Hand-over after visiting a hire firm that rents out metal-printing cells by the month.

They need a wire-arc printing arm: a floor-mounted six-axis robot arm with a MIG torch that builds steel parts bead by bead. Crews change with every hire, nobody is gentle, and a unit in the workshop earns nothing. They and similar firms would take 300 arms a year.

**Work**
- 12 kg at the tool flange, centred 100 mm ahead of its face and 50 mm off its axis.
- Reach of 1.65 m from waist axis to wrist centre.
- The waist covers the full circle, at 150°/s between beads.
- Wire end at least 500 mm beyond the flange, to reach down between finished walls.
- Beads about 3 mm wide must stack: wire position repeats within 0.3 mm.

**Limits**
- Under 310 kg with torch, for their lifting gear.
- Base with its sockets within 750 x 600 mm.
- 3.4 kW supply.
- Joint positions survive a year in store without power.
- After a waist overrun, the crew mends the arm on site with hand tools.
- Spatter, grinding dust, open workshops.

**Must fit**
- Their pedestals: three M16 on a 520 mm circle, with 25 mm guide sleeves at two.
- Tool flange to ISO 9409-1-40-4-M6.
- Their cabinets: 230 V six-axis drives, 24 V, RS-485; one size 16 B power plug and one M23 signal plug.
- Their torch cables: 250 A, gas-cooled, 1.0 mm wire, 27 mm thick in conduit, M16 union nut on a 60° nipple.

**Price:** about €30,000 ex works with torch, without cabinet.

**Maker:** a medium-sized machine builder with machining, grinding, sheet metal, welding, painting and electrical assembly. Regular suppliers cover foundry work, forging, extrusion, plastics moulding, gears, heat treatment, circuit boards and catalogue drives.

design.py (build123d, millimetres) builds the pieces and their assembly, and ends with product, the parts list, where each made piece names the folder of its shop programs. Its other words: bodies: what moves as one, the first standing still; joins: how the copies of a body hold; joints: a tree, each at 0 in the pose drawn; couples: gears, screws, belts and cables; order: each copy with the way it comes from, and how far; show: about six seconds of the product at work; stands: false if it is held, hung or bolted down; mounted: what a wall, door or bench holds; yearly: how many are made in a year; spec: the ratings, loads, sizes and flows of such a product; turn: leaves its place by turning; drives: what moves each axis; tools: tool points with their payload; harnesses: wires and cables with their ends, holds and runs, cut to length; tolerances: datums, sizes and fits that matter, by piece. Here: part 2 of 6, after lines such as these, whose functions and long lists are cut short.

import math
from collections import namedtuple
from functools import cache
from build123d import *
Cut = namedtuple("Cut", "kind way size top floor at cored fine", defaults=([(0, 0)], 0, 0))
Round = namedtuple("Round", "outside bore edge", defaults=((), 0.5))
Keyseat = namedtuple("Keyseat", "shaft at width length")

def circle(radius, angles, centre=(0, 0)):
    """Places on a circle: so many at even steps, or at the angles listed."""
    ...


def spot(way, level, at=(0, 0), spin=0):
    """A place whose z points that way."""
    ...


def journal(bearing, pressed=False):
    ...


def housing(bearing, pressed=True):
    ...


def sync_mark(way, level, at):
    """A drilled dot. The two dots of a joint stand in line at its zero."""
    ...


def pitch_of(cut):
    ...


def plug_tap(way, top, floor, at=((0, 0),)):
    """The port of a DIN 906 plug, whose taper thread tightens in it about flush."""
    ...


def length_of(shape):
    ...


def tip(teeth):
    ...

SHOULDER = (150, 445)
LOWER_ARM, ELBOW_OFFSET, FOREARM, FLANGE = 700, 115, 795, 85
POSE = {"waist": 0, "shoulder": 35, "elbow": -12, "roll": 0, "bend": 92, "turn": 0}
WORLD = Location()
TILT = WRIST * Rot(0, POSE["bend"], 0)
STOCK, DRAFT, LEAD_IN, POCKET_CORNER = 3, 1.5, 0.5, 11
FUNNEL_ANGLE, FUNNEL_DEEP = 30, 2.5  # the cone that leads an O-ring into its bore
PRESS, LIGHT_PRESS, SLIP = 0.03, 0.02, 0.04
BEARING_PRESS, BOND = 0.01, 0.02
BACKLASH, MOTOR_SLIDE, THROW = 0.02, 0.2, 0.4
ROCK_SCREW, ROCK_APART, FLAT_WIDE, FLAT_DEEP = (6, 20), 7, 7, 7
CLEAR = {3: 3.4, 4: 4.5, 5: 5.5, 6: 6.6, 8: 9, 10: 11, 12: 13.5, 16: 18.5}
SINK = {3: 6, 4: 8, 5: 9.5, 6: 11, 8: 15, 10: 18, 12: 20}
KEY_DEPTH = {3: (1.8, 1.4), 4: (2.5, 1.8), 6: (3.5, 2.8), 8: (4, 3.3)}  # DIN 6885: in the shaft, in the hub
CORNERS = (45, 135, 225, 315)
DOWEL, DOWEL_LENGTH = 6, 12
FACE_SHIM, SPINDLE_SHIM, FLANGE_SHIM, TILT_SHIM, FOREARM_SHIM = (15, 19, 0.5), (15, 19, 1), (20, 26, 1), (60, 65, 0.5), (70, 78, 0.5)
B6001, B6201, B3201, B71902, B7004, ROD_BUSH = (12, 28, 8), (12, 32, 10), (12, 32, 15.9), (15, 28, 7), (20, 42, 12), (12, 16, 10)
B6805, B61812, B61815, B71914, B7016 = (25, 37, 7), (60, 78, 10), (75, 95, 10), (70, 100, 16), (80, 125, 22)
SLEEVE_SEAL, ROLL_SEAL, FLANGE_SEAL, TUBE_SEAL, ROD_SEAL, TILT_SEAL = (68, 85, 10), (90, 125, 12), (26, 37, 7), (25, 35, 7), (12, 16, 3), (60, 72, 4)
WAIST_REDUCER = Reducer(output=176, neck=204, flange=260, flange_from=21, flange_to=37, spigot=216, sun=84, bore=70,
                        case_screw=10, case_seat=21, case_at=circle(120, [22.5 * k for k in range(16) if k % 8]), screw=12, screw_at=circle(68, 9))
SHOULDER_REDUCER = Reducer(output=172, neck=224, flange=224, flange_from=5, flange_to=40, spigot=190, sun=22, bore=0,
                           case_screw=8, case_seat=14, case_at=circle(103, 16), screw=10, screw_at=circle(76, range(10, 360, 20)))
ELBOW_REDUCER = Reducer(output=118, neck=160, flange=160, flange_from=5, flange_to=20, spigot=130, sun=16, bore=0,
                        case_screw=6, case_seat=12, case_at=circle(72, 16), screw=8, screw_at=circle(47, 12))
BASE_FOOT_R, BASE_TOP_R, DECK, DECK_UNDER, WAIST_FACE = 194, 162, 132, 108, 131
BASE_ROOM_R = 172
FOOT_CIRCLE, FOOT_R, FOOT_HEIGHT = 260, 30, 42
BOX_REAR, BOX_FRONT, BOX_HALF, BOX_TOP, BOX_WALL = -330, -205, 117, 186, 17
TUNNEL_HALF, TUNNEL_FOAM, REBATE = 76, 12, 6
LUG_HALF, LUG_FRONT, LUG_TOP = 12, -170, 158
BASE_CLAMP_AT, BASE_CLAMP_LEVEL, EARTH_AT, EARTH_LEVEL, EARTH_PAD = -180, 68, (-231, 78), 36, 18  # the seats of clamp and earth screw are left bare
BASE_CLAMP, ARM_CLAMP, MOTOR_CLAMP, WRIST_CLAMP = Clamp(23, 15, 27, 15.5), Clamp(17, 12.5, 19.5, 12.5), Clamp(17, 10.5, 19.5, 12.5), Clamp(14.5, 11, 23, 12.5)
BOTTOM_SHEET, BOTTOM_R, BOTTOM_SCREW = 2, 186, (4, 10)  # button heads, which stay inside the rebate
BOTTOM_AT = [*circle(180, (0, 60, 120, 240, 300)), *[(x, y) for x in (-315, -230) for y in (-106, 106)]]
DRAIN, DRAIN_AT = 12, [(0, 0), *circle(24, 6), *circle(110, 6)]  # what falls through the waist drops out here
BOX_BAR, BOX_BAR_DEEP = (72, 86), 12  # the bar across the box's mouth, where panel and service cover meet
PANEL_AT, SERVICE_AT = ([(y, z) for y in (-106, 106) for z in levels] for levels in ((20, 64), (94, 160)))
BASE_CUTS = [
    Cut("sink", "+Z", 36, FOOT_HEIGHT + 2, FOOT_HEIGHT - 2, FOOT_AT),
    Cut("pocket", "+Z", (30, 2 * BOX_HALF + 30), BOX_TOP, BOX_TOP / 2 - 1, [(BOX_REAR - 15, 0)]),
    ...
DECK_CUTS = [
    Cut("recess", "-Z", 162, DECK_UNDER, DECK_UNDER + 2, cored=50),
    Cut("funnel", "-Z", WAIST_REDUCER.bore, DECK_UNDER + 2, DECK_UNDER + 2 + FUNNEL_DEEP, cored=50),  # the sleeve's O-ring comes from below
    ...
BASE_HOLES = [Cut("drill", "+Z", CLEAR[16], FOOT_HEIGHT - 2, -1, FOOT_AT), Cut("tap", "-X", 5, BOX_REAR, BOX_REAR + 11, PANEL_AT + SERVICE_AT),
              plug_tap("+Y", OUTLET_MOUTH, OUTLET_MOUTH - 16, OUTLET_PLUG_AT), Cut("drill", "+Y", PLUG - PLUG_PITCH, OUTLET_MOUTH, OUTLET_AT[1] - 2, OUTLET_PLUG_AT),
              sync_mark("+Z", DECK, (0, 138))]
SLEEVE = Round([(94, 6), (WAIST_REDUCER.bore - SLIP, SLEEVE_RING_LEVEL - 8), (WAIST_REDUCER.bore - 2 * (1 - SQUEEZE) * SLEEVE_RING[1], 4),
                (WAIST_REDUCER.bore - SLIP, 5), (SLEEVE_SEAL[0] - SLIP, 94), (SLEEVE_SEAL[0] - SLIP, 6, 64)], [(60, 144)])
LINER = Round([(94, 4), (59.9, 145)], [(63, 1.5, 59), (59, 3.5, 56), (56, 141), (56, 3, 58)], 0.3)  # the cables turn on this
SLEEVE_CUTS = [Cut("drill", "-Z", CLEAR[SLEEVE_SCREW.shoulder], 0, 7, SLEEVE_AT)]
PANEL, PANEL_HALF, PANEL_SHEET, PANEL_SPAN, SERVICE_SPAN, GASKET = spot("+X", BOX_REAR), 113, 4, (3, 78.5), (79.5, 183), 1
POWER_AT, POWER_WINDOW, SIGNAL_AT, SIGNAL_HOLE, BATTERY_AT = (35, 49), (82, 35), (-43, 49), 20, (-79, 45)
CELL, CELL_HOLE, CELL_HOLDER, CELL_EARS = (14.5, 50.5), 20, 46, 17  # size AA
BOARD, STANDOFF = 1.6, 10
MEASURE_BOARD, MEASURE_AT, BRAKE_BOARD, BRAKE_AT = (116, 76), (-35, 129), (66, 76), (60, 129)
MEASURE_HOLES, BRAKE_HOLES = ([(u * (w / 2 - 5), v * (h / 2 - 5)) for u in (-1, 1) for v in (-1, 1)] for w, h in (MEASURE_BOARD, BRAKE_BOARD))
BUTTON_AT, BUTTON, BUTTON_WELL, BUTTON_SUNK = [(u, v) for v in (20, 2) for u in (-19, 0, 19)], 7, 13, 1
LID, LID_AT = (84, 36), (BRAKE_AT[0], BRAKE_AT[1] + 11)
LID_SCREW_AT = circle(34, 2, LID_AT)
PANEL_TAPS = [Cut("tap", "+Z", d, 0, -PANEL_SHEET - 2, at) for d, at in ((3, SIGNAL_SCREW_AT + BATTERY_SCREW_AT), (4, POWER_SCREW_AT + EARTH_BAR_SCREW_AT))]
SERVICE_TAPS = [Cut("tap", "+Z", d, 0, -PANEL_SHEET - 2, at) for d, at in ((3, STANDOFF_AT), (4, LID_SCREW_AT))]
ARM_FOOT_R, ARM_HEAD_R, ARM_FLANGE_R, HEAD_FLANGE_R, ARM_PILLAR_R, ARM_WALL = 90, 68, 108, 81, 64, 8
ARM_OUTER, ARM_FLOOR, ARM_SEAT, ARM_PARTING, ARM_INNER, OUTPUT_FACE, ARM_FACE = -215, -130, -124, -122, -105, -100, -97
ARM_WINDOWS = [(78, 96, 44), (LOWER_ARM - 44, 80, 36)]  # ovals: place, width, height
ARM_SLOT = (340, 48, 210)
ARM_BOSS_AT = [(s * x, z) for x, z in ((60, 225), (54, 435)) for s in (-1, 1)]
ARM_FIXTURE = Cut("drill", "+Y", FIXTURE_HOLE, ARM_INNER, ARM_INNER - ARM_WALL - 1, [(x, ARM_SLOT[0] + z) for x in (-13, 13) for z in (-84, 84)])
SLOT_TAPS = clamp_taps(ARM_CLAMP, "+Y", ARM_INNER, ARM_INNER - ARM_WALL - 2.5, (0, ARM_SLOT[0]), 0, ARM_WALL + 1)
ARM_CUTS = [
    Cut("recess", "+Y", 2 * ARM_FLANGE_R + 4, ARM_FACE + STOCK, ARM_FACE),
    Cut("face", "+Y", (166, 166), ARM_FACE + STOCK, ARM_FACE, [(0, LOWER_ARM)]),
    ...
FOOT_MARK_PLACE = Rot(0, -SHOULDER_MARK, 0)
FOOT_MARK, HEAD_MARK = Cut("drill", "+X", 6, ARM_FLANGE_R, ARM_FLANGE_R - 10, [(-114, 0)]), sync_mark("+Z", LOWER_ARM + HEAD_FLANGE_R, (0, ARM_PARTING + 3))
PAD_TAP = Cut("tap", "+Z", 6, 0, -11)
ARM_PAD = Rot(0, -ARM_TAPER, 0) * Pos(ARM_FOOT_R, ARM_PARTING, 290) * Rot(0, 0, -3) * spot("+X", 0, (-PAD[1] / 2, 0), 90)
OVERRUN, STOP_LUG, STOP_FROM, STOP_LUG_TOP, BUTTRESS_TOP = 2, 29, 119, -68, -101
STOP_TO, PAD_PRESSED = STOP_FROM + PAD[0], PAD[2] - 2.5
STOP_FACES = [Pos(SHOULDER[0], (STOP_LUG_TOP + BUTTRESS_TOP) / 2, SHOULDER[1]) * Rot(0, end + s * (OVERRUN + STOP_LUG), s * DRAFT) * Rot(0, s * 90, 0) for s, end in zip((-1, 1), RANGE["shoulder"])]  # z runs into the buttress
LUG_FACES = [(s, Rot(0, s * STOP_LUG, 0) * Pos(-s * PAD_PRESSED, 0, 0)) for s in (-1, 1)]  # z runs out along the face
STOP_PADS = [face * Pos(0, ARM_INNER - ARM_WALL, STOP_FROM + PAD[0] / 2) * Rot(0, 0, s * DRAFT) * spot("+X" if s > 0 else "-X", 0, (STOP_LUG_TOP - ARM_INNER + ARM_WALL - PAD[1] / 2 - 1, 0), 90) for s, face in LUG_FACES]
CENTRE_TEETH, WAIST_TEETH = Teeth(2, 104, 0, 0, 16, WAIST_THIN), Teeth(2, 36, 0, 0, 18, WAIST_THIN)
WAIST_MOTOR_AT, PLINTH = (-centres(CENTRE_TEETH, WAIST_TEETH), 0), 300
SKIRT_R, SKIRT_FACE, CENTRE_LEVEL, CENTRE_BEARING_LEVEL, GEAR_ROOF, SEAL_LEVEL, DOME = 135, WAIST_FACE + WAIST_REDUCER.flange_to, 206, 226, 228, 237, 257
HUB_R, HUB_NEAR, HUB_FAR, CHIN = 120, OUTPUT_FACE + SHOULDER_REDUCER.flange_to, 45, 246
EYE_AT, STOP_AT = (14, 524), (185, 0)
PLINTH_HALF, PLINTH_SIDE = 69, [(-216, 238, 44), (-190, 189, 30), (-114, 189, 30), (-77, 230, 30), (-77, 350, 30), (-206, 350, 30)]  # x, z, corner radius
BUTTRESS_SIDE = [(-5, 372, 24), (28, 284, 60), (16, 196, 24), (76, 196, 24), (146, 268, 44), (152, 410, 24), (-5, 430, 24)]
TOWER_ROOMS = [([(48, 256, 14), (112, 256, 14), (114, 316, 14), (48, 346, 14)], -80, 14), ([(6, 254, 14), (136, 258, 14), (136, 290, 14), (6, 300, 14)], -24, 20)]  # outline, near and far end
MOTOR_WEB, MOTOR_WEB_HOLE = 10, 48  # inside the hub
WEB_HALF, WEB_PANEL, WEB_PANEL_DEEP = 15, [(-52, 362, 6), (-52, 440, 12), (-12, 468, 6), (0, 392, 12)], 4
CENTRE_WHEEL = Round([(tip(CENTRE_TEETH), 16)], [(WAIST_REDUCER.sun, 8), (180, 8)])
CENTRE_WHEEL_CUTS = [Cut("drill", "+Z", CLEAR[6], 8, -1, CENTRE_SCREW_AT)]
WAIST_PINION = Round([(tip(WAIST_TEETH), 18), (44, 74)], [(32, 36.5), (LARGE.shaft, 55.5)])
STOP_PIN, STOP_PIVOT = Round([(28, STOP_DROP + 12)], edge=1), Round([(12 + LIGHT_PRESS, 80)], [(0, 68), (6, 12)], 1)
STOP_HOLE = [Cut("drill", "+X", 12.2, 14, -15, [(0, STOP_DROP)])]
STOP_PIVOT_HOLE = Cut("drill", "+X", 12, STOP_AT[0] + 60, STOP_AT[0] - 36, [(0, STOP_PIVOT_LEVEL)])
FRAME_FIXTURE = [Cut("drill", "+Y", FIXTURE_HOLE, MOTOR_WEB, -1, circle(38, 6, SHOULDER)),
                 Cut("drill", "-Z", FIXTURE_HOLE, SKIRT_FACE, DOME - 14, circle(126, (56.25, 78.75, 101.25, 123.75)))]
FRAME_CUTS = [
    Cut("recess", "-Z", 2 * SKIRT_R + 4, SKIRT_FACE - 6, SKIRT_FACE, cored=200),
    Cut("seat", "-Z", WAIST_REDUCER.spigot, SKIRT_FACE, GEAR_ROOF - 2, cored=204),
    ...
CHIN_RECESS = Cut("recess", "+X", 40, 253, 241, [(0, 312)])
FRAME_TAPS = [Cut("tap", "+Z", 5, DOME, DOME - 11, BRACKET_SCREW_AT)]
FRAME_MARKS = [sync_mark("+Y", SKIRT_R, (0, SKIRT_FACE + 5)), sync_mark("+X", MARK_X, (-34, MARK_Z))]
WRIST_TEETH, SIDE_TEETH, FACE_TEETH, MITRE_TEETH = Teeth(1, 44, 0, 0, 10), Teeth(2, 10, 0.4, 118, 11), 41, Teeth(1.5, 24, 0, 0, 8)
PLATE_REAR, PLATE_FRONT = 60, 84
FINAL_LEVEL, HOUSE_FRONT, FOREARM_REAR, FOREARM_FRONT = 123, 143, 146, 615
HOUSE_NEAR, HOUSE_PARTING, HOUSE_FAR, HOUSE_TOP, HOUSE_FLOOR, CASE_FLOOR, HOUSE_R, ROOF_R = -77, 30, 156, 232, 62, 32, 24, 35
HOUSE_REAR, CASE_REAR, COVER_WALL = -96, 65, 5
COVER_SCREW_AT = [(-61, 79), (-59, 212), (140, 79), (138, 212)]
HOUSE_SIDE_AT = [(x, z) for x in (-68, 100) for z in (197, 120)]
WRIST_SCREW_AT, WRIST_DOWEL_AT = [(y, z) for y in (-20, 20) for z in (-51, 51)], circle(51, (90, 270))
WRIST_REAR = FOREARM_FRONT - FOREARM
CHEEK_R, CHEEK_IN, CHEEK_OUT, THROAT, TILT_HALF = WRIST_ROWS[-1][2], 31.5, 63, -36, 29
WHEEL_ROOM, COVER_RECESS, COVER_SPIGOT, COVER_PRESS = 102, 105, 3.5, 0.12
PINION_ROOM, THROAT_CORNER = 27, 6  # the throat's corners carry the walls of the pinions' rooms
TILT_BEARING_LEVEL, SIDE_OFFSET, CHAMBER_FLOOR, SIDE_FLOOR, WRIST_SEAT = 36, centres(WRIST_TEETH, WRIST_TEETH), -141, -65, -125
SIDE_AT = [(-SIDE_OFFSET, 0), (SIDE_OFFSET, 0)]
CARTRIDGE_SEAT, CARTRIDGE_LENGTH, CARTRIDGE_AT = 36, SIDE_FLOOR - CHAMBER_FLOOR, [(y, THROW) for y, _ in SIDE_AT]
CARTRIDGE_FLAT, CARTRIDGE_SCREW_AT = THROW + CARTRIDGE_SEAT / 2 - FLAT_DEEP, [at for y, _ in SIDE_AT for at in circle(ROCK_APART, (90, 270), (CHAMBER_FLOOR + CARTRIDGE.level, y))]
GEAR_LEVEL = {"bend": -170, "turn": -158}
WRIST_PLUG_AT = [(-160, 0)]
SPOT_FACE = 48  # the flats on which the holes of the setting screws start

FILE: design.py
WRIST_CUTS = [
    Cut("face", "-X", (152, 152), WRIST_REAR - 6, WRIST_REAR),
    Cut("pocket", "-X", (112, 56), WRIST_REAR, CHAMBER_FLOOR),
    Cut("recess", "-X", 49, WRIST_REAR, CHAMBER_FLOOR, SIDE_AT),
    Cut("recess", "-X", 71, WRIST_REAR, WRIST_REAR + 3.2, cored=50),
    Cut("ream", "-X", DOWEL, WRIST_REAR, WRIST_REAR + 7, WRIST_DOWEL_AT),
    Cut("sink", "-X", PINION_ROOM, CHAMBER_FLOOR, -40.5, SIDE_AT),
    Cut("bore", "-X", CARTRIDGE_SEAT, CHAMBER_FLOOR, SIDE_FLOOR, CARTRIDGE_AT),
    Cut("drill", "-X", CLEAR[8], WRIST_REAR, WRIST_SEAT + 1, WRIST_SCREW_AT),
    Cut("sink", "+X", SINK[8], -58, WRIST_SEAT, WRIST_SCREW_AT),
    *[cut for s, way in ((-1, "-Y"), (1, "+Y")) for cut in (
        Cut("recess", way, COVER_RECESS, s * (CHEEK_OUT + 4), s * CHEEK_OUT),
        Cut("seat", way, WHEEL_ROOM, s * CHEEK_OUT, s * 47),
        Cut("seat", way, housing(B61812), s * 47, s * TILT_BEARING_LEVEL),
        Cut("seat", way, TILT_SEAL[1], s * TILT_BEARING_LEVEL, s * (CHEEK_IN - THROAT_CORNER)))],
    Cut("sink", "-Z", 16, -74, -44, WRIST_PLUG_AT),
    plug_tap("-Z", -44, -25, WRIST_PLUG_AT),
    Cut("recess", "+Z", 10, 66, SPOT_FACE, CARTRIDGE_SCREW_AT),
    Cut("sink", "+Z", 8, SPOT_FACE, CARTRIDGE_FLAT + ROCK_SCREW[1] + 2, CARTRIDGE_SCREW_AT),
    Cut("tap", "+Z", ROCK_SCREW[0], CARTRIDGE_FLAT + ROCK_SCREW[1] + 2, CARTRIDGE_FLAT + 2, CARTRIDGE_SCREW_AT),
]
WRIST_MARK = [sync_mark("+X", CHEEK_R, (CHEEK_IN + 4, 0))]
FACE_BOSS = (97, 3)  # it backs the teeth of each face wheel, and runs in a recess of the cover
# Each cover is chilled and pressed in flush with its cheek
WRIST_COVER = Round([(WHEEL_ROOM + COVER_PRESS, COVER_SPIGOT), (COVER_RECESS - 0.4, 2), (COVER_RECESS - 0.4, 1.5, 90), (90, 1.5, 64), (58, 2, 54)],
                    [(FACE_BOSS[0] + 1, FACE_BOSS[1]), (0, 7.5)], 0.3)
WRIST_GEAR, TUBE_GEAR = (Round([(tip(WRIST_TEETH), 10)], [(d, 10)], 0.3) for d in (11, 24))
SIDE_SHAFT = Round([(11 + PRESS, 23), (journal(B6201, True), 82), (16, 13), (tip(SIDE_TEETH), SIDE_TEETH.width)], edge=0.3)
SIDE_KEYS = [Keyseat(11, 5 + level - GEAR_LEVEL["bend"], 4, 8) for level in GEAR_LEVEL.values()]
SIDE_BEARINGS = CHAMBER_FLOOR + 2, SIDE_FLOOR - B3201[2]
SPACERS = {name: Round([(16, n)], [(12.2, n)], 0.3) for name, n in (("long", SIDE_BEARINGS[1] - SIDE_BEARINGS[0] - B6201[2]), *((axis, SIDE_BEARINGS[0] - x - 10) for axis, x in GEAR_LEVEL.items()))}
FACE_HUB, FACE_IN, FACE_OUT, FACE_TOP, FACE_ROOT, FACE_BACK, FACE_GAP = 33, 41, 50.5, 53.3, 57.2, 59, 1.5
FACE_DISC = [(2 * FACE_OUT, FACE_BACK - FACE_TOP), (FACE_BOSS[0] + 1, 0.5, FACE_BOSS[0]), (FACE_BOSS[0], FACE_BOSS[1] - 0.5)]
TRUNNION_LEVEL, TRUNNION_SEAT, MITRE_BACK, MITRE_FRONT, SPINDLE_END, SPINDLE_SEAT = TILT_HALF - 2, 47, 26, 13.5, 14, 50.6
TRUNNION_ANGLES = (45, 90, 135, 225, 270, 315)
TRUNNION_SCREW_AT = circle(25, TRUNNION_ANGLES)
TILT_JOURNAL = [(40 - SLIP, 2), (TILT_SEAL[0] - 1.5, 2, journal(B61812)), (journal(B61812), 15 + TILT_SHIM[2])]  # the cone leads it into the seal's lip
BEND_FACE_WHEEL = Round([*TILT_JOURNAL, (65, FACE_TOP - 46 - TILT_SHIM[2]), *FACE_DISC], [(32, FACE_BACK + FACE_BOSS[1] - TRUNNION_LEVEL)], 0.3)
SPINDLE_SHOULDER, SPINDLE_SPAN = FACE_SHIM[1], SPINDLE_SEAT - FACE_SHIM[2] - B71902[2] - TRUNNION_LEVEL
TURN_FACE_WHEEL = Round([(journal(B71902), SPINDLE_SEAT - SPINDLE_END), (SPINDLE_SHOULDER, FACE_TOP - SPINDLE_SEAT), *FACE_DISC], edge=0.3)
TRUNNION = Round([*TILT_JOURNAL, (65, 6 - TILT_SHIM[2])], [(housing(B71902), B71902[2]), (24, SPINDLE_SPAN - B71902[2]), (housing(B71902), 25 - SPINDLE_SPAN)], 0.3)
MITRE_HEX, MITRE_STUB, MITRE_HUB, MITRE_SCREW = 13, 12.5, 25, (6, 12)  # both mitre gears are bonded and screwed on hexagon stubs; the two low heads pass each other
TRUNNION_CUTS, BEND_FACE_CUTS = ([Cut("sink", "+Z", SINK[5], length_of(shape), TRUNNION_SEAT - TRUNNION_LEVEL, TRUNNION_SCREW_AT), Cut("drill", "+Z", CLEAR[5], TRUNNION_SEAT - TRUNNION_LEVEL, 1, TRUNNION_SCREW_AT)] for shape in (TRUNNION, BEND_FACE_WHEEL))
MITRE_SPIN = 180 / MITRE_TEETH.count
KEY_HOLES = [Cut("drill", "-Z", 10, FACE_ROOT - SPINDLE_END, length_of(TURN_FACE_WHEEL) + 1, circle(25, [a - MITRE_SPIN for a in TRUNNION_ANGLES]))]
FACE_PHASE = {"bend": 180 + POSE["bend"], "turn": 180 - POSE["bend"] - MITRE_SPIN}
BARREL_R, NOSE_D, NOSE_FACE, NOSE_FLOOR = 32, 57, 64, MITRE_BACK + FLANGE_SHIM[2]
CAP_SCREW_AT = circle(24.5, range(30, 360, 60))
TILT_CUTS = [
    *[cut for s, way in ((-1, "-Y"), (1, "+Y")) for cut in (
        Cut("face", way, (70, 70), s * (TILT_HALF + 4), s * TILT_HALF),
        Cut("seat", way, 40, s * TILT_HALF, -s),
        Cut("tap", way, 5, s * TILT_HALF, s * (TILT_HALF - 8.5), TRUNNION_SCREW_AT))],
    Cut("face", "+X", (60, 60), NOSE_FACE + 4, NOSE_FACE),
    Cut("seat", "+X", housing(B7004), NOSE_FACE, NOSE_FLOOR),
    Cut("recess", "+X", 39, NOSE_FLOOR, -1),
    Cut("tap", "+X", 3, NOSE_FACE, NOSE_FACE - 7, CAP_SCREW_AT),
    Cut("sink", "-X", 14, -BARREL_R - 1, -30),
    plug_tap("-X", -30, -16),
]
TILT_MARK = [sync_mark("+Y", NOSE_D / 2, (NOSE_FACE - 4, 0))]
# Spindle and tool flange each run in an angular-contact pair, back to back; spacings equal within 0.003 give it the preload that is ground into its rings.
# Nose and flange spacer are ground side by side and stay a pair; the spindle spacer is ground to the measured web of its trunnion
NOSE_SPACER = Round([(B7004[1] - 0.1, 11)], [(36, 11)], 0.3)
FLANGE_SPACER, SPINDLE_SPACER = (Round([(outside, n)], [(bore + 0.2, n)], 0.3) for bore, outside, n in ((B7004[0], 25, length_of(NOSE_SPACER)), (B71902[0], 19, SPINDLE_SPAN - B71902[2])))
CAP_GAP = 0.2  # the cap stands off the housing, so that its screws clamp the outer rings; sealant fills the gap
NOSE_CAP = Round([(B7004[1] - SLIP, 2 + CAP_GAP), (NOSE_D, 10 - CAP_GAP)], [(33, 5), (FLANGE_SEAL[1], 7)], 0.3)
CAP_MARK = [sync_mark("+X", NOSE_D / 2, (0, 9))]
NOSE_CAP_CUTS = [Cut("sink", "+Z", SINK[3], 12, 8.5, CAP_SCREW_AT), Cut("drill", "+Z", CLEAR[3], 8.5, 1, CAP_SCREW_AT)]
# Tool flange to ISO 9409-1-40-4-M6
TOOL_SCREW_AT, TOOL_DOWEL_AT = circle(20, CORNERS), circle(20, [90])
FLANGE_SHAFT = Round([(journal(B71902), MITRE_STUB), (journal(B7004), 35.5), (FLANGE_SEAL[0] - 2, 2.5, FLANGE_SEAL[0]), (FLANGE_SEAL[0], 10.5), (50, 10)], [(0, 65), (25, 6)])
FLANGE_MARK = [sync_mark("+X", 25, (0, 64))]
MITRE_TAP = [Cut("tap", "-Z", 6, 0, 12)]
FLANGE_CUTS = [Cut("tap", "+Z", 6, 71, 59, TOOL_SCREW_AT), Cut("ream", "+Z", DOWEL, 71, 60, TOOL_DOWEL_AT)]

# ---------------------------------------------------------------- tool

ADAPTER = Round([(25 - SLIP, 4), (56, 7)], [(0, 8), (25, 3)])
EXTENSION_FLANGE = Round([(25 - SLIP, 2.5), (56, 9)], [(20, 4.5), (28.1, 7)])
ADAPTER_CUTS = [Cut("drill", "+Z", CLEAR[6], 11, 3, TOOL_SCREW_AT), Cut("ream", "+Z", DOWEL, 11, 3, TOOL_DOWEL_AT)]
MOUNT_DISC = Round([(25 - SLIP, 2.5), (70, 12)], [(0, 11.5), (25, 3)])
MOUNT_CUTS = [Cut("drill", "+Z", CLEAR[6], length_of(MOUNT_DISC), 1.5, TOOL_SCREW_AT + TOOL_DOWEL_AT)]  # the dowel only passes through
EXTENSION_CUTS = [Cut("drill", "-Z", CLEAR[6], 2.5, 12, TOOL_SCREW_AT), Cut("ream", "-Z", DOWEL, 2.5, 9, TOOL_DOWEL_AT)]
EXTENSION_FROM, EXTENSION_TO, EXTENSION_D, EXTENSION_WALL = FLANGE + 7, 366, 28, 3
BAR_WIDE, BAR_THICK, BAR_BACK, BAR_REACH, TORCH_LEAN = 50, 30, 30, 120, 20
TORCH_CLAMP, TORCH_GRIP, TORCH_SCREWS, TORCH_SLIT = 20, 28, 19, 1.5
TORCH_BORE = Cut("seat", "+Z", TORCH_GRIP, BAR_THICK, -0.5)
TORCH_CLAMP_HOLES = [Cut("drill", "+Y", CLEAR[6], TORCH_CLAMP, -TORCH_CLAMP - 0.5, circle(TORCH_SCREWS, 2, (0, BAR_THICK / 2)))]
BAR_FACE = EXTENSION_TO + MOUNT_DISC.outside[1][1]
BAR = TILT * Pos(BAR_FACE + BAR_THICK / 2, 0, 0)
BAR_END = Pos(0, 0, BAR_REACH) * Rot(0, TORCH_LEAN, 0)
BAR_CUTS = [Cut("seat", "-X", 25, -BAR_THICK / 2, 3 - BAR_THICK / 2), Cut("tap", "-X", 6, -BAR_THICK / 2, -1, TOOL_SCREW_AT), Cut("ream", "-X", DOWEL, -BAR_THICK / 2, 6 - BAR_THICK / 2, TOOL_DOWEL_AT)]
BAR_END_TAP = Cut("tap", "+Z", 6, 0, -13, circle(TORCH_SCREWS, (90, 270)))
TORCH = BAR * BAR_END * Pos(0, 0, TORCH_CLAMP) * Rot(0, -90, 0)  # z toward the hose
# The neck is silver-soldered into the brass body, the body keyed into a phenolic insulator, and that pinned in the clamp. The handle is only a shell
TORCH_NOSE, TORCH_FRONT, HANDLE_LEVEL, NUT_LEVEL, FITTING_LEVEL, HOSE_LEVEL = -56, -46, 17, 44, 58, 112
LINER_TAIL = 100  # liner and wire go on inside the torch cable
TORCH_NECK, TORCH_NECK_WALL, NECK_RUN, NECK_BEND, NECK_RADIUS, NECK_END = 16, 4, 132, 22, 60, 28
NECK_IN, NECK_SLEEVE = 16, 1
TORCH_BODY = Round([(22, 24), (16, 62), (16, 36)], [(TORCH_NECK + 0.1, NECK_IN), (8, 103.4), (8, 2.6, 11)])  # a 60 degree cone takes the cable's nipple
BODY_KEYS = [Keyseat(16, 46, 4, 20)]
TORCH_INSULATOR = Round([(28, 6), (42, 6), (38, 29), (TORCH_GRIP, 59)], [(22.2, 34), (16 + BOND, 66)])
TORCH_PIN, TORCH_PIN_LENGTH, TORCH_PIN_IN = 4, 8, 2.5
INSULATOR_HOLE = [Cut("drill", "-X", TORCH_PIN, -TORCH_GRIP / 2, TORCH_PIN_IN - TORCH_GRIP / 2, [(0, -TORCH_NOSE)])]
CLAMP_PIN_HOLE = Cut("ream", "+Y", TORCH_PIN, TORCH_CLAMP, TORCH_GRIP / 2 - 1, [(0, BAR_THICK / 2)])
TORCH_HANDLE = Round([(40, 6, 48), (48, 77, 45)], [(TORCH_GRIP + 0.25, 27), (36, 56)])
HANDLE_TAP = Cut("tap", "-X", 5, -24, -12, [(0, 16)])
TORCH_COLLAR = Round([(36 + SLIP, 12), (44, 14), (44, 6, 38)], [(28, 32)])
NECK_START = TORCH * Pos(0, 0, TORCH_FRONT + NECK_IN) * Rot(0, 180, 0)
NECK_TIP = Pos(NECK_RADIUS, 0, NECK_RUN) * Rot(0, NECK_BEND, 0) * Pos(-NECK_RADIUS, 0, NECK_END)
HOLDER = NECK_START * NECK_TIP * Pos(0, 0, -NECK_IN)
# Tip holder, insulator and nozzle
NOZZLE_THREAD, NOZZLE_SEAT = 22, 2
# Tightened by its flats to 15 N m, the holder's floor seats on the faced end of the neck: that face carries the current and seals the gas
NECK_PITCH, NECK_THREAD, HOLDER_RELIEF, HOLDER_FLATS = 1, NECK_IN + 2, (16.5, 4), (14, 9)
TIP_HOLDER = Round([(25, NOZZLE_SEAT), (NOZZLE_THREAD, 25), (16, 19)], [(TORCH_NECK, NECK_IN - HOLDER_RELIEF[1]), HOLDER_RELIEF, (8.5, 46 - NECK_IN)])
HOLDER_TAPS = [Cut("tap", "+Z", 10, 46, 35)]
HOLDER_RING = Round([(28, 2 + NOZZLE_SEAT)], [(TORCH_NECK + 0.2, 2), (25 - LIGHT_PRESS, NOZZLE_SEAT)], 0.3)
GAS_HOLES, GAS_LEVEL = 2, 31
GAS_CUTS = [Cut("drill", way, GAS_HOLES, s * 8, s * 3, [(0, GAS_LEVEL)]) for s, way in ((1, "+X"), (-1, "-X"), (1, "+Y"), (-1, "-Y"))]
LINING = (25, 31)  # the insulator lines the nozzle to 9 past the holder's thread
INSULATOR = Round([(28, 3), LINING], [(NOZZLE_THREAD, 3 + LINING[1])], 0.3)
NOZZLE = Round([(28, 52), (28, 24, 19)], [LINING, (22, 52 - LINING[1]), (22, 2, 15.5), (15.5, 22)], 0.3)
TIP_LEVEL, TIP_LENGTH, TIP_THREAD, WIRE, STICK_OUT = 46, 32, 10, 1, 12
HOSE, STRAP = 27, (8, 1.6)
# Place, the hose's distance from the axis, its direction, its slope toward the wrist, and how steeply it crosses the forearm
STRAPS = {"rear": (398, 70, -5, -6, 45), "front": (548, 88, 45, 8, 0)}


# ---------------------------------------------------------------- features

ON_BASE, UNDER_TOP = (Align.CENTER, Align.CENTER, Align.MIN), (Align.CENTER, Align.CENTER, Align.MAX)


def outline(corners):
    """A polygon of (u, v) or (u, v, corner radius)."""
    with BuildSketch() as sketch:
        turning = sum(a[0] * b[1] - b[0] * a[1] for a, b in zip(corners, [*corners[1:], corners[0]]))
        Polygon(*[c[:2] for c in (corners if turning > 0 else corners[::-1])], align=None)
        for c in corners:
            if len(c) > 2:
                fillet(sketch.vertices().sort_by_distance((*c[:2], 0))[0], c[2])
    return sketch.sketch


def rectangle(u0, v0, u1, v1, radius):
    return outline([(u0, v0, radius), (u1, v0, radius), (u1, v1, radius), (u0, v1, radius)])


def disc(radius, at=(0, 0)):
    with BuildSketch() as sketch:
        with Locations(at):
            Circle(radius)
    return sketch.sketch


def belt(*wheels):
    """The outline of a belt round circles (u, v, radius), listed anticlockwise."""
    pairs = list(zip(wheels, [*wheels[1:], wheels[0]]))
    leaves = [math.degrees(math.atan2(b[1] - a[1], b[0] - a[0]) - math.acos((a[2] - b[2]) / math.dist(a[:2], b[:2]))) for a, b in pairs]
    with BuildSketch() as sketch:
        with BuildLine():
            for k, (a, b) in enumerate(pairs):
                wrap = (leaves[k] - leaves[k - 1]) % 360
                ThreePointArc(*circle(a[2], [leaves[k] - wrap, leaves[k] - wrap / 2, leaves[k]], a))
                Line(*circle(a[2], [leaves[k]], a), *circle(b[2], [leaves[k]], b))
        make_face()
    return sketch.sketch


def revolved(corners, place=WORLD):
    """A solid of revolution from corners (radius, z) or (radius, z, corner radius)."""
    with BuildPart() as solid:
        revolve(Plane.XZ * outline(corners), Axis.Z)
    return place * solid.part


def drafted(sketch, place, height, edge=0, draft=DRAFT):
    """A boss or pocket that rises from the place with draft, its far edge rounded."""
    with BuildPart() as solid:
        extrude(sketch, height, taper=draft)
        if edge:
            fillet(solid.faces().sort_by(Axis.Z)[-1].edges(), edge)
    return place * solid.part


def sideways(sketch, start, end, edge=0, draft=DRAFT):
    """The same along y, from an outline in x and z."""
    solid = drafted(sketch, spot("-Y", start), abs(end - start), edge, draft)
    return solid if end < start else solid.mirror(Plane.XZ.offset(-start))


def astride(sketch, near, far, rounds=(0, 0), parting=0):
    """A boss that rises both ways along y from the parting."""
    return sideways(sketch, parting, near, rounds[0]) + sideways(sketch, parting, far, rounds[1])


def blend(solid, radius):
    """Adds to the part that is being built, with a fillet where the two meet."""
    add(solid)
    fillet(edges(Select.NEW), radius)


def gabled(solid, *ends):
    """Gives ends that cross the parting their draft; the ridge runs along each place's x."""
    for end in ends:
        for side in (-1, 1):
            solid = solid.split(Plane(end * Rot(side * DRAFT, 0, 0)), Keep.BOTTOM)
    return solid


def hole_outline(cut):
    """Half the section of a round feature, as (radius, z) under its top."""
    r, depth = cut.size / 2, abs(cut.top - cut.floor)
    if cut.kind in ("seat", "bore"):
        return [(0, 0), (r + LEAD_IN, 0), (r, -LEAD_IN), (r, -depth), (0, -depth)]
    if cut.kind == "funnel":
        return [(0, 0), (r + depth * math.tan(math.radians(FUNNEL_ANGLE)), 0), (r, -depth), (0, -depth)]
    if cut.kind == "countersink":  # ISO 10642
        head, r = 2.24 * r, CLEAR[cut.size] / 2
        return [(0, 0), (head, 0), (r, r - head), (r, -depth), (0, -depth)]
    wall = [(0, 0), (r, 0), (r, -depth)]
    if cut.kind in ("recess", "sink"):
        return [*wall, (0, -depth)]
    if cut.kind in ("tap", "ream"):
        r, lead = ((cut.size - pitch_of(cut)) / 2, 2 * pitch_of(cut)) if cut.kind == "tap" else (r - 0.125, 1)
        wall, depth = [*wall, (r, -depth), (r, -depth - lead)], depth + lead
    return [*wall, (0, -depth - 0.6 * r)]


def machine(cuts, place=WORLD):
    """Takes faces, seats and holes off the part that is being built."""
    for cut in cuts:
        if cut.kind in ("face", "pocket", "slot"):
            w, h = cut.size
            tool = drafted(rectangle(-w / 2, -h / 2, w / 2, h / 2, POCKET_CORNER if cut.kind == "pocket" else 1), Rot(180, 0, 0), abs(cut.top - cut.floor), draft=0)
        else:
            tool = revolved(hole_outline(cut))
        add([place * spot(cut.way, cut.top, at) * tool for at in cut.at], mode=Mode.SUBTRACT)


def contour(steps, edge, inward):
    """Corners (radius, z) along a row of turned steps, with a chamfer on each edge that stands out."""
    way, z, points = -1 if inward else 1, 0, []
    radii = [(s[0] / 2, s[-1] / 2 if len(s) > 2 else s[0] / 2) for s in steps]
    for k, (step, (r0, r1)) in enumerate(zip(steps, radii)):
        plain = r0 == r1 > 0
        first = plain and (k == 0 or way * (r0 - radii[k - 1][1]) > edge + 0.1)
        last = plain and (k == len(steps) - 1 or way * (r1 - radii[k + 1][0]) > edge + 0.1)
        points += [(r0 - way * edge, z), (r0, z + edge)] if first else [(r0, z)]
        z += step[1]
        points += [(r1, z - edge), (r1 - way * edge, z)] if last else [(r1, z)]
    return [p for k, p in enumerate(points) if k == 0 or p != points[k - 1]]


def turn(shape):
    """Adds a turned shape to the part that is being built."""
    bore = contour(shape.bore or [(0, length_of(shape))], shape.edge, True)
    revolve(Plane.XZ * outline(contour(shape.outside, shape.edge, False) + bore[::-1]), Axis.Z)


def half_tooth(teeth, radius, count=None):
    """Half the angle that an involute tooth of 20 degrees takes at that radius."""
    count, angle = count or teeth.count, math.radians(20)
    there = math.acos(min(1, teeth.module * count / 2 * math.cos(angle) / radius))
    return (math.pi / 2 + 2 * teeth.shift * math.tan(angle) - (BACKLASH + teeth.thin) / teeth.module) / count + math.tan(angle) - angle - math.tan(there) + there


def toothed(count, flank):
    """A wheel's outline from one flank, given as (radius, half angle) from root to tip."""
    edges = []
    for k in range(count):
        mid, step = 360 * k / count, 360 / count
        rising, falling = ([circle(r, [mid + s * math.degrees(a)])[0] for r, a in flank] for s in (-1, 1))
        for side in (rising, falling):
            edges += [Edge.make_line(*side[:2])] if len(side) % 2 == 0 else []
            edges += [Edge.make_three_point_arc(*side[i:i + 3]) for i in range(1 - len(side) % 2, len(side) - 2, 2)]
        edges.append(Edge.make_line(rising[-1], falling[-1]))
        edges.append(Edge.make_line(falling[0], circle(flank[0][0], [mid + step - math.degrees(flank[0][1])])[0]))
    return Face(Wire(edges))


def hob(teeth):
    """Cuts the gaps between spur teeth; one tooth stands on +x."""
    pitch = teeth.module * teeth.count / 2
    root, top = pitch + teeth.module * (teeth.shift - 1.25), tip(teeth) / 2 + 0.05
    start, arcs = max(root, pitch * math.cos(math.radians(20))), 4 if teeth.count < 50 else 2
    radii = [root] * (start > root) + [start + (top - start) * (k / arcs) ** 1.4 for k in range(arcs + 1)]
    gaps = Face(Wire.make_circle(top + 1), [toothed(teeth.count, [(r, half_tooth(teeth, r)) for r in radii]).outer_wire()])
    extrude(Pos(0, 0, teeth.start) * gaps, teeth.width, dir=(0, 0, 1), mode=Mode.SUBTRACT)


def keyway(bore, width, length, level=0):
    with Locations((0, 0, level)):
        Box(bore / 2 + KEY_DEPTH[width][1], width, length, align=(Align.MIN, Align.CENTER, Align.MIN), mode=Mode.SUBTRACT)


def mitre_stub():
    """Mills the hexagon on the end of the shaft that is being built."""
    extrude(disc(MITRE_HEX) - hexagon(MITRE_HEX - SLIP), MITRE_STUB, mode=Mode.SUBTRACT)


def key_place(seat):
    return Pos(seat.shaft / 2 - KEY_DEPTH[seat.width][0], 0, seat.at) * Rot(0, 90, 0)


def turned_piece(shape, cuts=(), teeth=None, hub_key=0, keyseats=()):
    with BuildPart() as piece:
        turn(shape)
        if teeth:
            hob(teeth)
        if hub_key:
            keyway(shape.bore[-1][0], hub_key, length_of(shape))
        for seat in keyseats:
            add(key_place(seat) * make_key(seat.width, seat.length), mode=Mode.SUBTRACT)
        machine(cuts)
    return piece.part

# ---------------------------------------------------------------- base


def base_core():
    """The room under the deck, the cable tunnel with its clamp boss, and the connector box with the rib of the earth screw."""
    floor = Pos(0, 0, -STOCK)
    with BuildPart() as core:
        add(revolved([(0, -STOCK), (BASE_ROOM_R, -STOCK), (BASE_ROOM_R - 1, 40, 20), (BASE_TOP_R - 10, DECK_UNDER, 12), (29, DECK_UNDER), (28, DECK + 20), (0, DECK + 20)]))
        add(drafted(rectangle(BOX_FRONT - 40, 14 - TUNNEL_HALF, -100, TUNNEL_HALF - 14, 12), floor, DECK_UNDER, 8))
        add(drafted(rectangle(BOX_REAR - 40, BOX_WALL - BOX_HALF, BOX_FRONT - 12, BOX_HALF - BOX_WALL, 12), floor, BOX_TOP - 9, 6, 1))
        add(drafted(rectangle(-12, -38, 12, 38, 8), spot("-Z", DECK_UNDER, (BASE_CLAMP_AT, 0)), DECK_UNDER - BASE_CLAMP_LEVEL + STOCK), mode=Mode.SUBTRACT)
        add(drafted(belt((0, 0, EARTH_PAD / 2 + 3), (18, 0, EARTH_PAD / 2 + 3)), spot("-Z", BOX_TOP - 10, EARTH_AT), BOX_TOP - 10 - EARTH_LEVEL + STOCK, draft=1.2), mode=Mode.SUBTRACT)
        add(sideways(rectangle(BOX_REAR - STOCK, BOX_BAR[0], BOX_REAR + BOX_BAR_DEEP, BOX_BAR[1], 2.5), BOX_HALF, -BOX_HALF, draft=0), mode=Mode.SUBTRACT)
    return core.part


def cast_base():
    floor = Pos(0, 0, -STOCK)
    foot = belt((FOOT_CIRCLE, 0, FOOT_R), (140, 0, 62))
    gusset = outline([(140, FOOT_HEIGHT - 8), (236, FOOT_HEIGHT - 8), (172, DECK - 4, 10), (140, DECK - 4)])
    with BuildPart() as base:
        add(revolved([(0, -STOCK), (BASE_FOOT_R, -STOCK), (BASE_FOOT_R - 1, 24, 20), (BASE_TOP_R, DECK, 8), (100, DECK), (98, DECK + 2 * STOCK), (0, DECK + 2 * STOCK)], Rot(0, 0, 60)))
        blend(drafted(rectangle(BOX_FRONT - 20, -TUNNEL_HALF, -100, TUNNEL_HALF, 5), floor, DECK - 6, 10), 8)
        blend(drafted(rectangle(BOX_REAR - 40, -BOX_HALF, BOX_FRONT, BOX_HALF, 20), floor, BOX_TOP + STOCK, 12, 1), 8)
        add(drafted(rectangle(BOX_FRONT - 10, -LUG_HALF, LUG_FRONT, LUG_HALF, 4), Pos(0, 0, DECK - 12), LUG_TOP - DECK + 12, 2))
        split(bisect_by=Plane((BOX_REAR - 5.5, 0, 0), z_dir=(1, 0, -0.018)))
        for angle in (0, 120, 240):
            blend(drafted(foot, Rot(0, 0, angle) * floor, FOOT_HEIGHT + STOCK, 5, 3), 10)
            for side in (-1, 1):
                rib = drafted(rectangle(130, 27 * side - 7, 250, 27 * side + 7, 4), Pos(0, 0, FOOT_HEIGHT - 8), DECK - FOOT_HEIGHT + 8)
                rib = rib & sideways(gusset, 50, -50, draft=0)
                blend(Rot(0, 0, angle) * rib.fillet(4, [edge for edge in rib.edges() if edge.center().X > 145 and edge.center().Z > FOOT_HEIGHT]), 4)
    return base.part


def make_base():
    with BuildPart() as base:
        add(cast_base())
        add(base_core(), mode=Mode.SUBTRACT)
        machine(BASE_CUTS + DECK_CUTS + BASE_HOLES)
    return base.part


def make_bottom_plate():
    with BuildPart() as plate:
        with BuildSketch():
            Circle(BOTTOM_R)
            add(rectangle(BOX_REAR + 1, -112, BOX_FRONT - 5, 112, 11))
            add(rectangle(BOX_FRONT - 20, -69, -100, 69, 1))
            with Locations(*BOTTOM_AT):
                Circle(CLEAR[4] / 2, mode=Mode.SUBTRACT)
            with Locations(*DRAIN_AT):
                Circle(DRAIN / 2, mode=Mode.SUBTRACT)
        extrude(amount=BOTTOM_SHEET)
    return plate.part


def make_tunnel_seal():
    """Fills the tunnel round the base clamp, and so shuts the boards off from the open waist."""
    wall, boss, clamp, roof = TUNNEL_HALF - 14, 37, BASE_CLAMP.screws + 6.5, DECK_UNDER - 2.5
    half = [(wall + 0.5, REBATE), (wall - 2, roof, 8), (boss, roof), (boss - 1, BASE_CLAMP_LEVEL), (clamp, BASE_CLAMP_LEVEL), (clamp, BASE_CLAMP_LEVEL - 2 * BASE_CLAMP.height - 4),
            (clamp - 11, BASE_CLAMP_LEVEL - 2 * BASE_CLAMP.height - 4), (clamp - 11, BASE_CLAMP_LEVEL - 2 * BASE_CLAMP.height)]
    with BuildPart() as seal:
        extrude(outline([*half, *[(-y, *rest) for y, *rest in half[::-1]]]), TUNNEL_FOAM)
    return seal.part


def box_plate(span, screw_at):
    """The outline of a plate on the box's mouth, with its screw holes."""
    with BuildSketch() as plate:
        add(rectangle(-PANEL_HALF, span[0], PANEL_HALF, span[1], 8))
        with Locations(*screw_at):
            Circle(CLEAR[5] / 2, mode=Mode.SUBTRACT)
    return plate.sketch


def panel_blank():
    with BuildSketch() as blank:
        add(box_plate(PANEL_SPAN, PANEL_AT))
        with Locations(POWER_AT):
            RectangleRounded(*POWER_WINDOW, 2, mode=Mode.SUBTRACT)
        add([disc(SIGNAL_HOLE / 2, SIGNAL_AT), disc(CELL_HOLE / 2, BATTERY_AT)], mode=Mode.SUBTRACT)
    return blank.sketch


def make_connector_panel():
    with BuildPart() as panel:
        extrude(panel_blank(), -PANEL_SHEET)
        machine(PANEL_TAPS)
    return panel.part


def service_blank():
    with BuildSketch() as blank:
        add(box_plate(SERVICE_SPAN, SERVICE_AT))
        with Locations(BRAKE_AT), Locations(*BUTTON_AT):
            Circle(BUTTON_WELL / 2, mode=Mode.SUBTRACT)
    return blank.sketch


def make_service_cover():
    with BuildPart() as cover:
        extrude(service_blank(), -PANEL_SHEET)
        machine(SERVICE_TAPS)
    return cover.part


def make_service_gasket():
    with BuildPart() as gasket:
        with BuildSketch():
            add(box_plate(SERVICE_SPAN, SERVICE_AT))
            add(rectangle(-98, BOX_BAR[1], 98, BOX_TOP - 12, 6), mode=Mode.SUBTRACT)
        extrude(amount=GASKET)
    return gasket.part


def make_button_lid():
    with BuildPart() as lid:
        with BuildSketch():
            with Locations(LID_AT):
                RectangleRounded(*LID, 6)
            with Locations(*LID_SCREW_AT):
                Circle(CLEAR[4] / 2, mode=Mode.SUBTRACT)
        extrude(amount=BOTTOM_SHEET)
    return lid.part


def bare_board(size, holes):
    with BuildPart() as board:
        with BuildSketch():
            Rectangle(*size)
            with Locations(*holes):
                Circle(1.6, mode=Mode.SUBTRACT)
        extrude(amount=BOARD)
    return board.part


def make_measurement_board():
    return bare_board(MEASURE_BOARD, MEASURE_HOLES)


def make_brake_release_board():
    return bare_board(BRAKE_BOARD, BRAKE_HOLES)


def make_cable_sleeve():
    return turned_piece(SLEEVE, SLEEVE_CUTS)


def make_sleeve_liner():
    return turned_piece(LINER, SLEEVE_CUTS)


# ---------------------------------------------------------------- turning frame


def frame_core(prints=0):
    """The gear room under the dome, the well of the waist pinion, and the cable way, from which the tower is hollowed."""
    low, r = SKIRT_FACE - 7 - prints, WAIST_REDUCER.spigot / 2 - 4
    with BuildPart() as core:
        add(revolved([(0, low - 20), (r, low), (r, GEAR_ROOF, 3), (38, GEAR_ROOF), (38, DOME + 50, 25), (0, DOME + 54)]))
        add(revolved([(0, 198), (43, 199, 3), (43, PLINTH + 6 + prints), (0, PLINTH + 14 + prints)], Pos(*WAIST_MOTOR_AT)))
        add([astride(outline(side), near, far, (10, 10)) for side, near, far in TOWER_ROOMS])
    return core.part


def frame_dome(inset=0):
    return revolved([(0, SKIRT_FACE - 7), (SKIRT_R - inset, SKIRT_FACE - 7), (SKIRT_R - 2 - inset, DOME - inset, 48 - inset), (0, DOME + 6 - inset)], Rot(0, 0, 90))


def frame_buttress():
    """It swells from the dome up to the shoulder's flange; both of its stop faces point at the shoulder's axis."""
    with BuildPart() as buttress:
        add(astride(outline(BUTTRESS_SIDE), BUTTRESS_TOP, 30, (22, 12)))
        for face in STOP_FACES:
            split(bisect_by=Plane(face))
            fillet(buttress.faces().sort_by(Axis(face))[0].edges(), 8)
    return buttress.part


def cast_frame():
    x, z = SHOULDER
    chin = belt((x, z, HUB_R - 2), (78, CHIN - 10, 28), (206, CHIN + 32, 37))
    web = outline([(-84, 240, 6), (-84, 284, 6), (-67, 296, 12), (-67, 448, 30), (40, 524, 10), (70, 500, 10), (70, 322, 10), (-47, 322, 25), (-47, 240, 6)])
    with BuildPart() as hub:
        add(astride(disc(HUB_R, SHOULDER), HUB_NEAR - STOCK, HUB_FAR + STOCK, (5, 12)))
        blend(astride(web, -WEB_HALF, WEB_HALF, (5, 5)), 10)
    with BuildPart() as tower:
        add(frame_dome(0.3))
        blend(astride(chin, HUB_NEAR - 1, HUB_FAR + 1, (26, 14)), 16)
    with BuildPart() as frame:
        add(frame_dome())
        blend(frame_buttress(), 20)
        blend(gabled(astride(outline(PLINTH_SIDE), -PLINTH_HALF, PLINTH_HALF, (25, 25)), spot("+Z", PLINTH + 4.5)), 24)
        add(tower.part)
        add(hub.part)
        add(sideways(disc(SHOULDER_REDUCER.flange / 2 + 3.5, SHOULDER), BUTTRESS_TOP - 1, HUB_NEAR - STOCK), mode=Mode.SUBTRACT)
        add(astride(disc(37, EYE_AT), -10, 10, (6, 6)))
        add([sideways(disc(21.5, EYE_AT), 24 * side, 0, draft=3) for side in (-1, 1)], mode=Mode.SUBTRACT)
        add([sideways(outline(WEB_PANEL), WEB_HALF * side, (WEB_HALF - WEB_PANEL_DEEP) * side, 2.5, 10) for side in (-1, 1)], mode=Mode.SUBTRACT)
        add(sideways(disc(SHOULDER_REDUCER.spigot / 2 - 3, SHOULDER), HUB_NEAR - STOCK, 0), mode=Mode.SUBTRACT)
        add([sideways(disc(52, SHOULDER), HUB_FAR + STOCK, MOTOR_WEB, 3), sideways(disc(MOTOR_WEB_HOLE / 2, SHOULDER), MOTOR_WEB, 0)], mode=Mode.SUBTRACT)
        add(sideways(rectangle(128, 302, 216, 340, 14), HUB_FAR + STOCK, 0, 8, 3), mode=Mode.SUBTRACT)
    return gabled(frame.part, spot("-Z", SKIRT_FACE - 5.8))


def make_turning_frame():
    with BuildPart() as frame:
        add(cast_frame())
        add(frame_core(), mode=Mode.SUBTRACT)
        machine([*FRAME_FIXTURE, *FRAME_CUTS, CHIN_RECESS, *FRAME_TAPS, *FRAME_MARKS, STOP_PIVOT_HOLE])
    return frame.part


def make_centre_wheel():
    return turned_piece(CENTRE_WHEEL, CENTRE_WHEEL_CUTS, CENTRE_TEETH)


def make_waist_pinion():
    return turned_piece(WAIST_PINION, teeth=WAIST_TEETH, hub_key=8)


def make_stop_pin():
    return turned_piece(STOP_PIN, STOP_HOLE)


# ---------------------------------------------------------------- lower arm


def arm_half_width(z):
    return ARM_FOOT_R - (ARM_FOOT_R - ARM_HEAD_R) * z / LOWER_ARM


def oval(z, width, height):
    """Four arcs that meet without a kink."""
    end = 0.3 * height
    flank = ((width / 2 - end) ** 2 + (height / 2) ** 2 - end ** 2) / (height - 2 * end)
    with BuildSketch() as sketch:
        add(disc(flank, (0, z + height / 2 - flank)))
        add(disc(flank, (0, z - height / 2 + flank)), mode=Mode.INTERSECT)
        fillet(sketch.vertices(), end)
    return sketch.sketch


def arm_core(prints=1):
    """The hollow of the lower arm, with the three windows that carry its core."""
    def room(low, high):
        a, b = arm_half_width(low) - ARM_WALL, arm_half_width(high) - ARM_WALL
        return outline([(-a, low, 22), (a, low, 22), (b, high, 22), (-b, high, 22)])

    with BuildPart() as core:
        add(sideways(room(46, LOWER_ARM - 22), ARM_FLOOR, ARM_OUTER + ARM_WALL, 14, 3))
        add(sideways(room(ARM_FLANGE_R + 8, LOWER_ARM - ARM_HEAD_R - 6), ARM_FLOOR, ARM_INNER - ARM_WALL, 6, 3))
        add(sideways(belt((0, 0, ARM_PILLAR_R - ARM_WALL), (0, 70, ARM_PILLAR_R - ARM_WALL)), ARM_FLOOR, ARM_OUTER + ARM_WALL + 1, 10, 3))
        add(sideways(belt((0, LOWER_ARM - 70, 57), (0, LOWER_ARM, 57)), ARM_FLOOR, ARM_OUTER + 34, 3))
        z, width, length = ARM_SLOT
        slot = belt(*[(0, z + s * (length - width) / 2, width / 2) for s in (-1, 1)])
        add([sideways(window, ARM_OUTER + 12, ARM_OUTER - prints) for window in (slot, *[oval(*window) for window in ARM_WINDOWS])])
    return core.part


def cast_lower_arm():
    beam = belt((0, 0, ARM_FOOT_R), (0, LOWER_ARM, ARM_HEAD_R))
    pillar = sideways(belt((0, 0, ARM_PILLAR_R), (0, 60, ARM_PILLAR_R)), ARM_PARTING, ARM_OUTER, 12, 3)
    horseshoe = sideways(rectangle(-130, -130, 130, 36, 10), ARM_OUTER - 1, ARM_FLOOR - 2) - pillar
    crown = sideways(disc(ARM_HEAD_R - 1, (0, LOWER_ARM)), ARM_PARTING, ARM_OUTER + 1, 3, 2.5)
    groove = sideways(disc(57, (0, LOWER_ARM)), ARM_OUTER - 1, ARM_OUTER + 25) - sideways(disc(38, (0, LOWER_ARM)), ARM_OUTER + 26, ARM_OUTER - 2, 6)
    (x0, _, z0), (x1, _, z1) = ((LUG_FACES[1][1] * Pos(0, 0, r)).position for r in (STOP_FROM - 3, STOP_TO + 6))
    half = [(x0 - 14, z0 + 30, 8), (x0 - 14, z0 + 6, 3), (x0, z0, 3), (x1, z1, 3)]
    lug = outline([*half, *[(-x, *rest) for x, *rest in half[::-1]]])
    with BuildPart() as inner:
        add(sideways(beam, ARM_PARTING, ARM_INNER, 10, 3))
        blend(sideways(disc(ARM_FLANGE_R), ARM_PARTING, ARM_FACE + STOCK), 7)
        blend(sideways(disc(HEAD_FLANGE_R, (0, LOWER_ARM)), ARM_PARTING, ARM_FACE + STOCK), 7)
        add(sideways(lug, ARM_INNER - ARM_WALL, STOP_LUG_TOP))
    with BuildPart() as arm:
        add(sideways(beam, ARM_PARTING, ARM_OUTER, 22, 3))
        blend(sideways(disc(ARM_FLANGE_R), ARM_PARTING, ARM_FLOOR - 2, 6), 7)
        blend(sideways(disc(HEAD_FLANGE_R, (0, LOWER_ARM)), ARM_PARTING, ARM_PARTING - 6, 5), 7)
        add([inner.part, crown])
        add(horseshoe, mode=Mode.SUBTRACT)
        add(groove & sideways(rectangle(-80, LOWER_ARM - 11, 80, LOWER_ARM + 80, 5), ARM_OUTER - 2, ARM_OUTER + 30), mode=Mode.SUBTRACT)
        blend([sideways(disc(12, at), ARM_OUTER + 20, ARM_OUTER - 3, 2, 3) for at in ARM_BOSS_AT], 3)
    return arm.part


def make_lower_arm():
    with BuildPart() as arm:
        add(cast_lower_arm())
        add(arm_core(), mode=Mode.SUBTRACT)
        machine([ARM_FIXTURE, *SLOT_TAPS, *ARM_CUTS, HEAD_MARK])
        machine([FOOT_MARK], FOOT_MARK_PLACE)
        for pad in (*STOP_PADS, ARM_PAD):
            machine([PAD_TAP], pad)
    return arm.part


# ---------------------------------------------------------------- elbow housing and forearm


def house_section(floor, inset=0, top=HOUSE_TOP, radii=None):
    """The elbow box across y and z; the roof falls and the floor rises away from the parting."""
    slope, (r, big) = math.tan(math.radians(1.1)), radii or (HOUSE_R - inset, ROOF_R - inset)
    near, far, low, high = HOUSE_NEAR + inset, HOUSE_FAR - inset, floor + inset, top - inset
    a, b = slope * (HOUSE_PARTING - near), slope * (far - HOUSE_PARTING)
    return outline([(near, low + a, r), (HOUSE_PARTING, low, 500), (far, low + b, r), (far, high - b, big), (HOUSE_PARTING, high, 500), (near, high - a, big)])


def lengthways(sketch, start, end, edge=0, draft=0):
    """A prism along x, from an outline in y and z."""
    solid = drafted(sketch, spot("+X", start), abs(end - start), edge, draft)
    return solid if end > start else solid.mirror(Plane.YZ.offset(start))


def house_core(prints=0):
    """Motor room, the window in the ledge, and gear room."""
    with BuildPart() as core:
        add(lengthways(house_section(HOUSE_FLOOR, 8), HOUSE_REAR - 8, PLATE_REAR - 20))
        add([lengthways(disc(10, at), HOUSE_REAR - 8, HOUSE_REAR + 20, 4) for at in COVER_SCREW_AT], mode=Mode.SUBTRACT)
        add(sideways(disc(ELBOW_REDUCER.flange / 2 + 3), HOUSE_NEAR, HOUSE_NEAR + 24, 4), mode=Mode.SUBTRACT)
        add([sideways(disc(9, at), HOUSE_NEAR, HOUSE_NEAR + 13, 2) for at in HOUSE_SIDE_AT[:2]], mode=Mode.SUBTRACT)
        add(lengthways(rectangle(-55.5, 104, 135.5, 203.5, 8), PLATE_REAR - 21, PLATE_REAR + 4))
        add([lengthways(rectangle(-64, low, 143, 218, 12), rear, HOUSE_FRONT + 8) for low, rear in ((80, PLATE_REAR + STOCK), (46, CASE_REAR + 12))])
        if prints:
            add([lengthways(house_section(HOUSE_FLOOR, 4), HOUSE_REAR - 5, HOUSE_REAR - prints), lengthways(house_section(CASE_FLOOR, 4), HOUSE_FRONT + 5, HOUSE_FRONT + prints)])
    return core.part
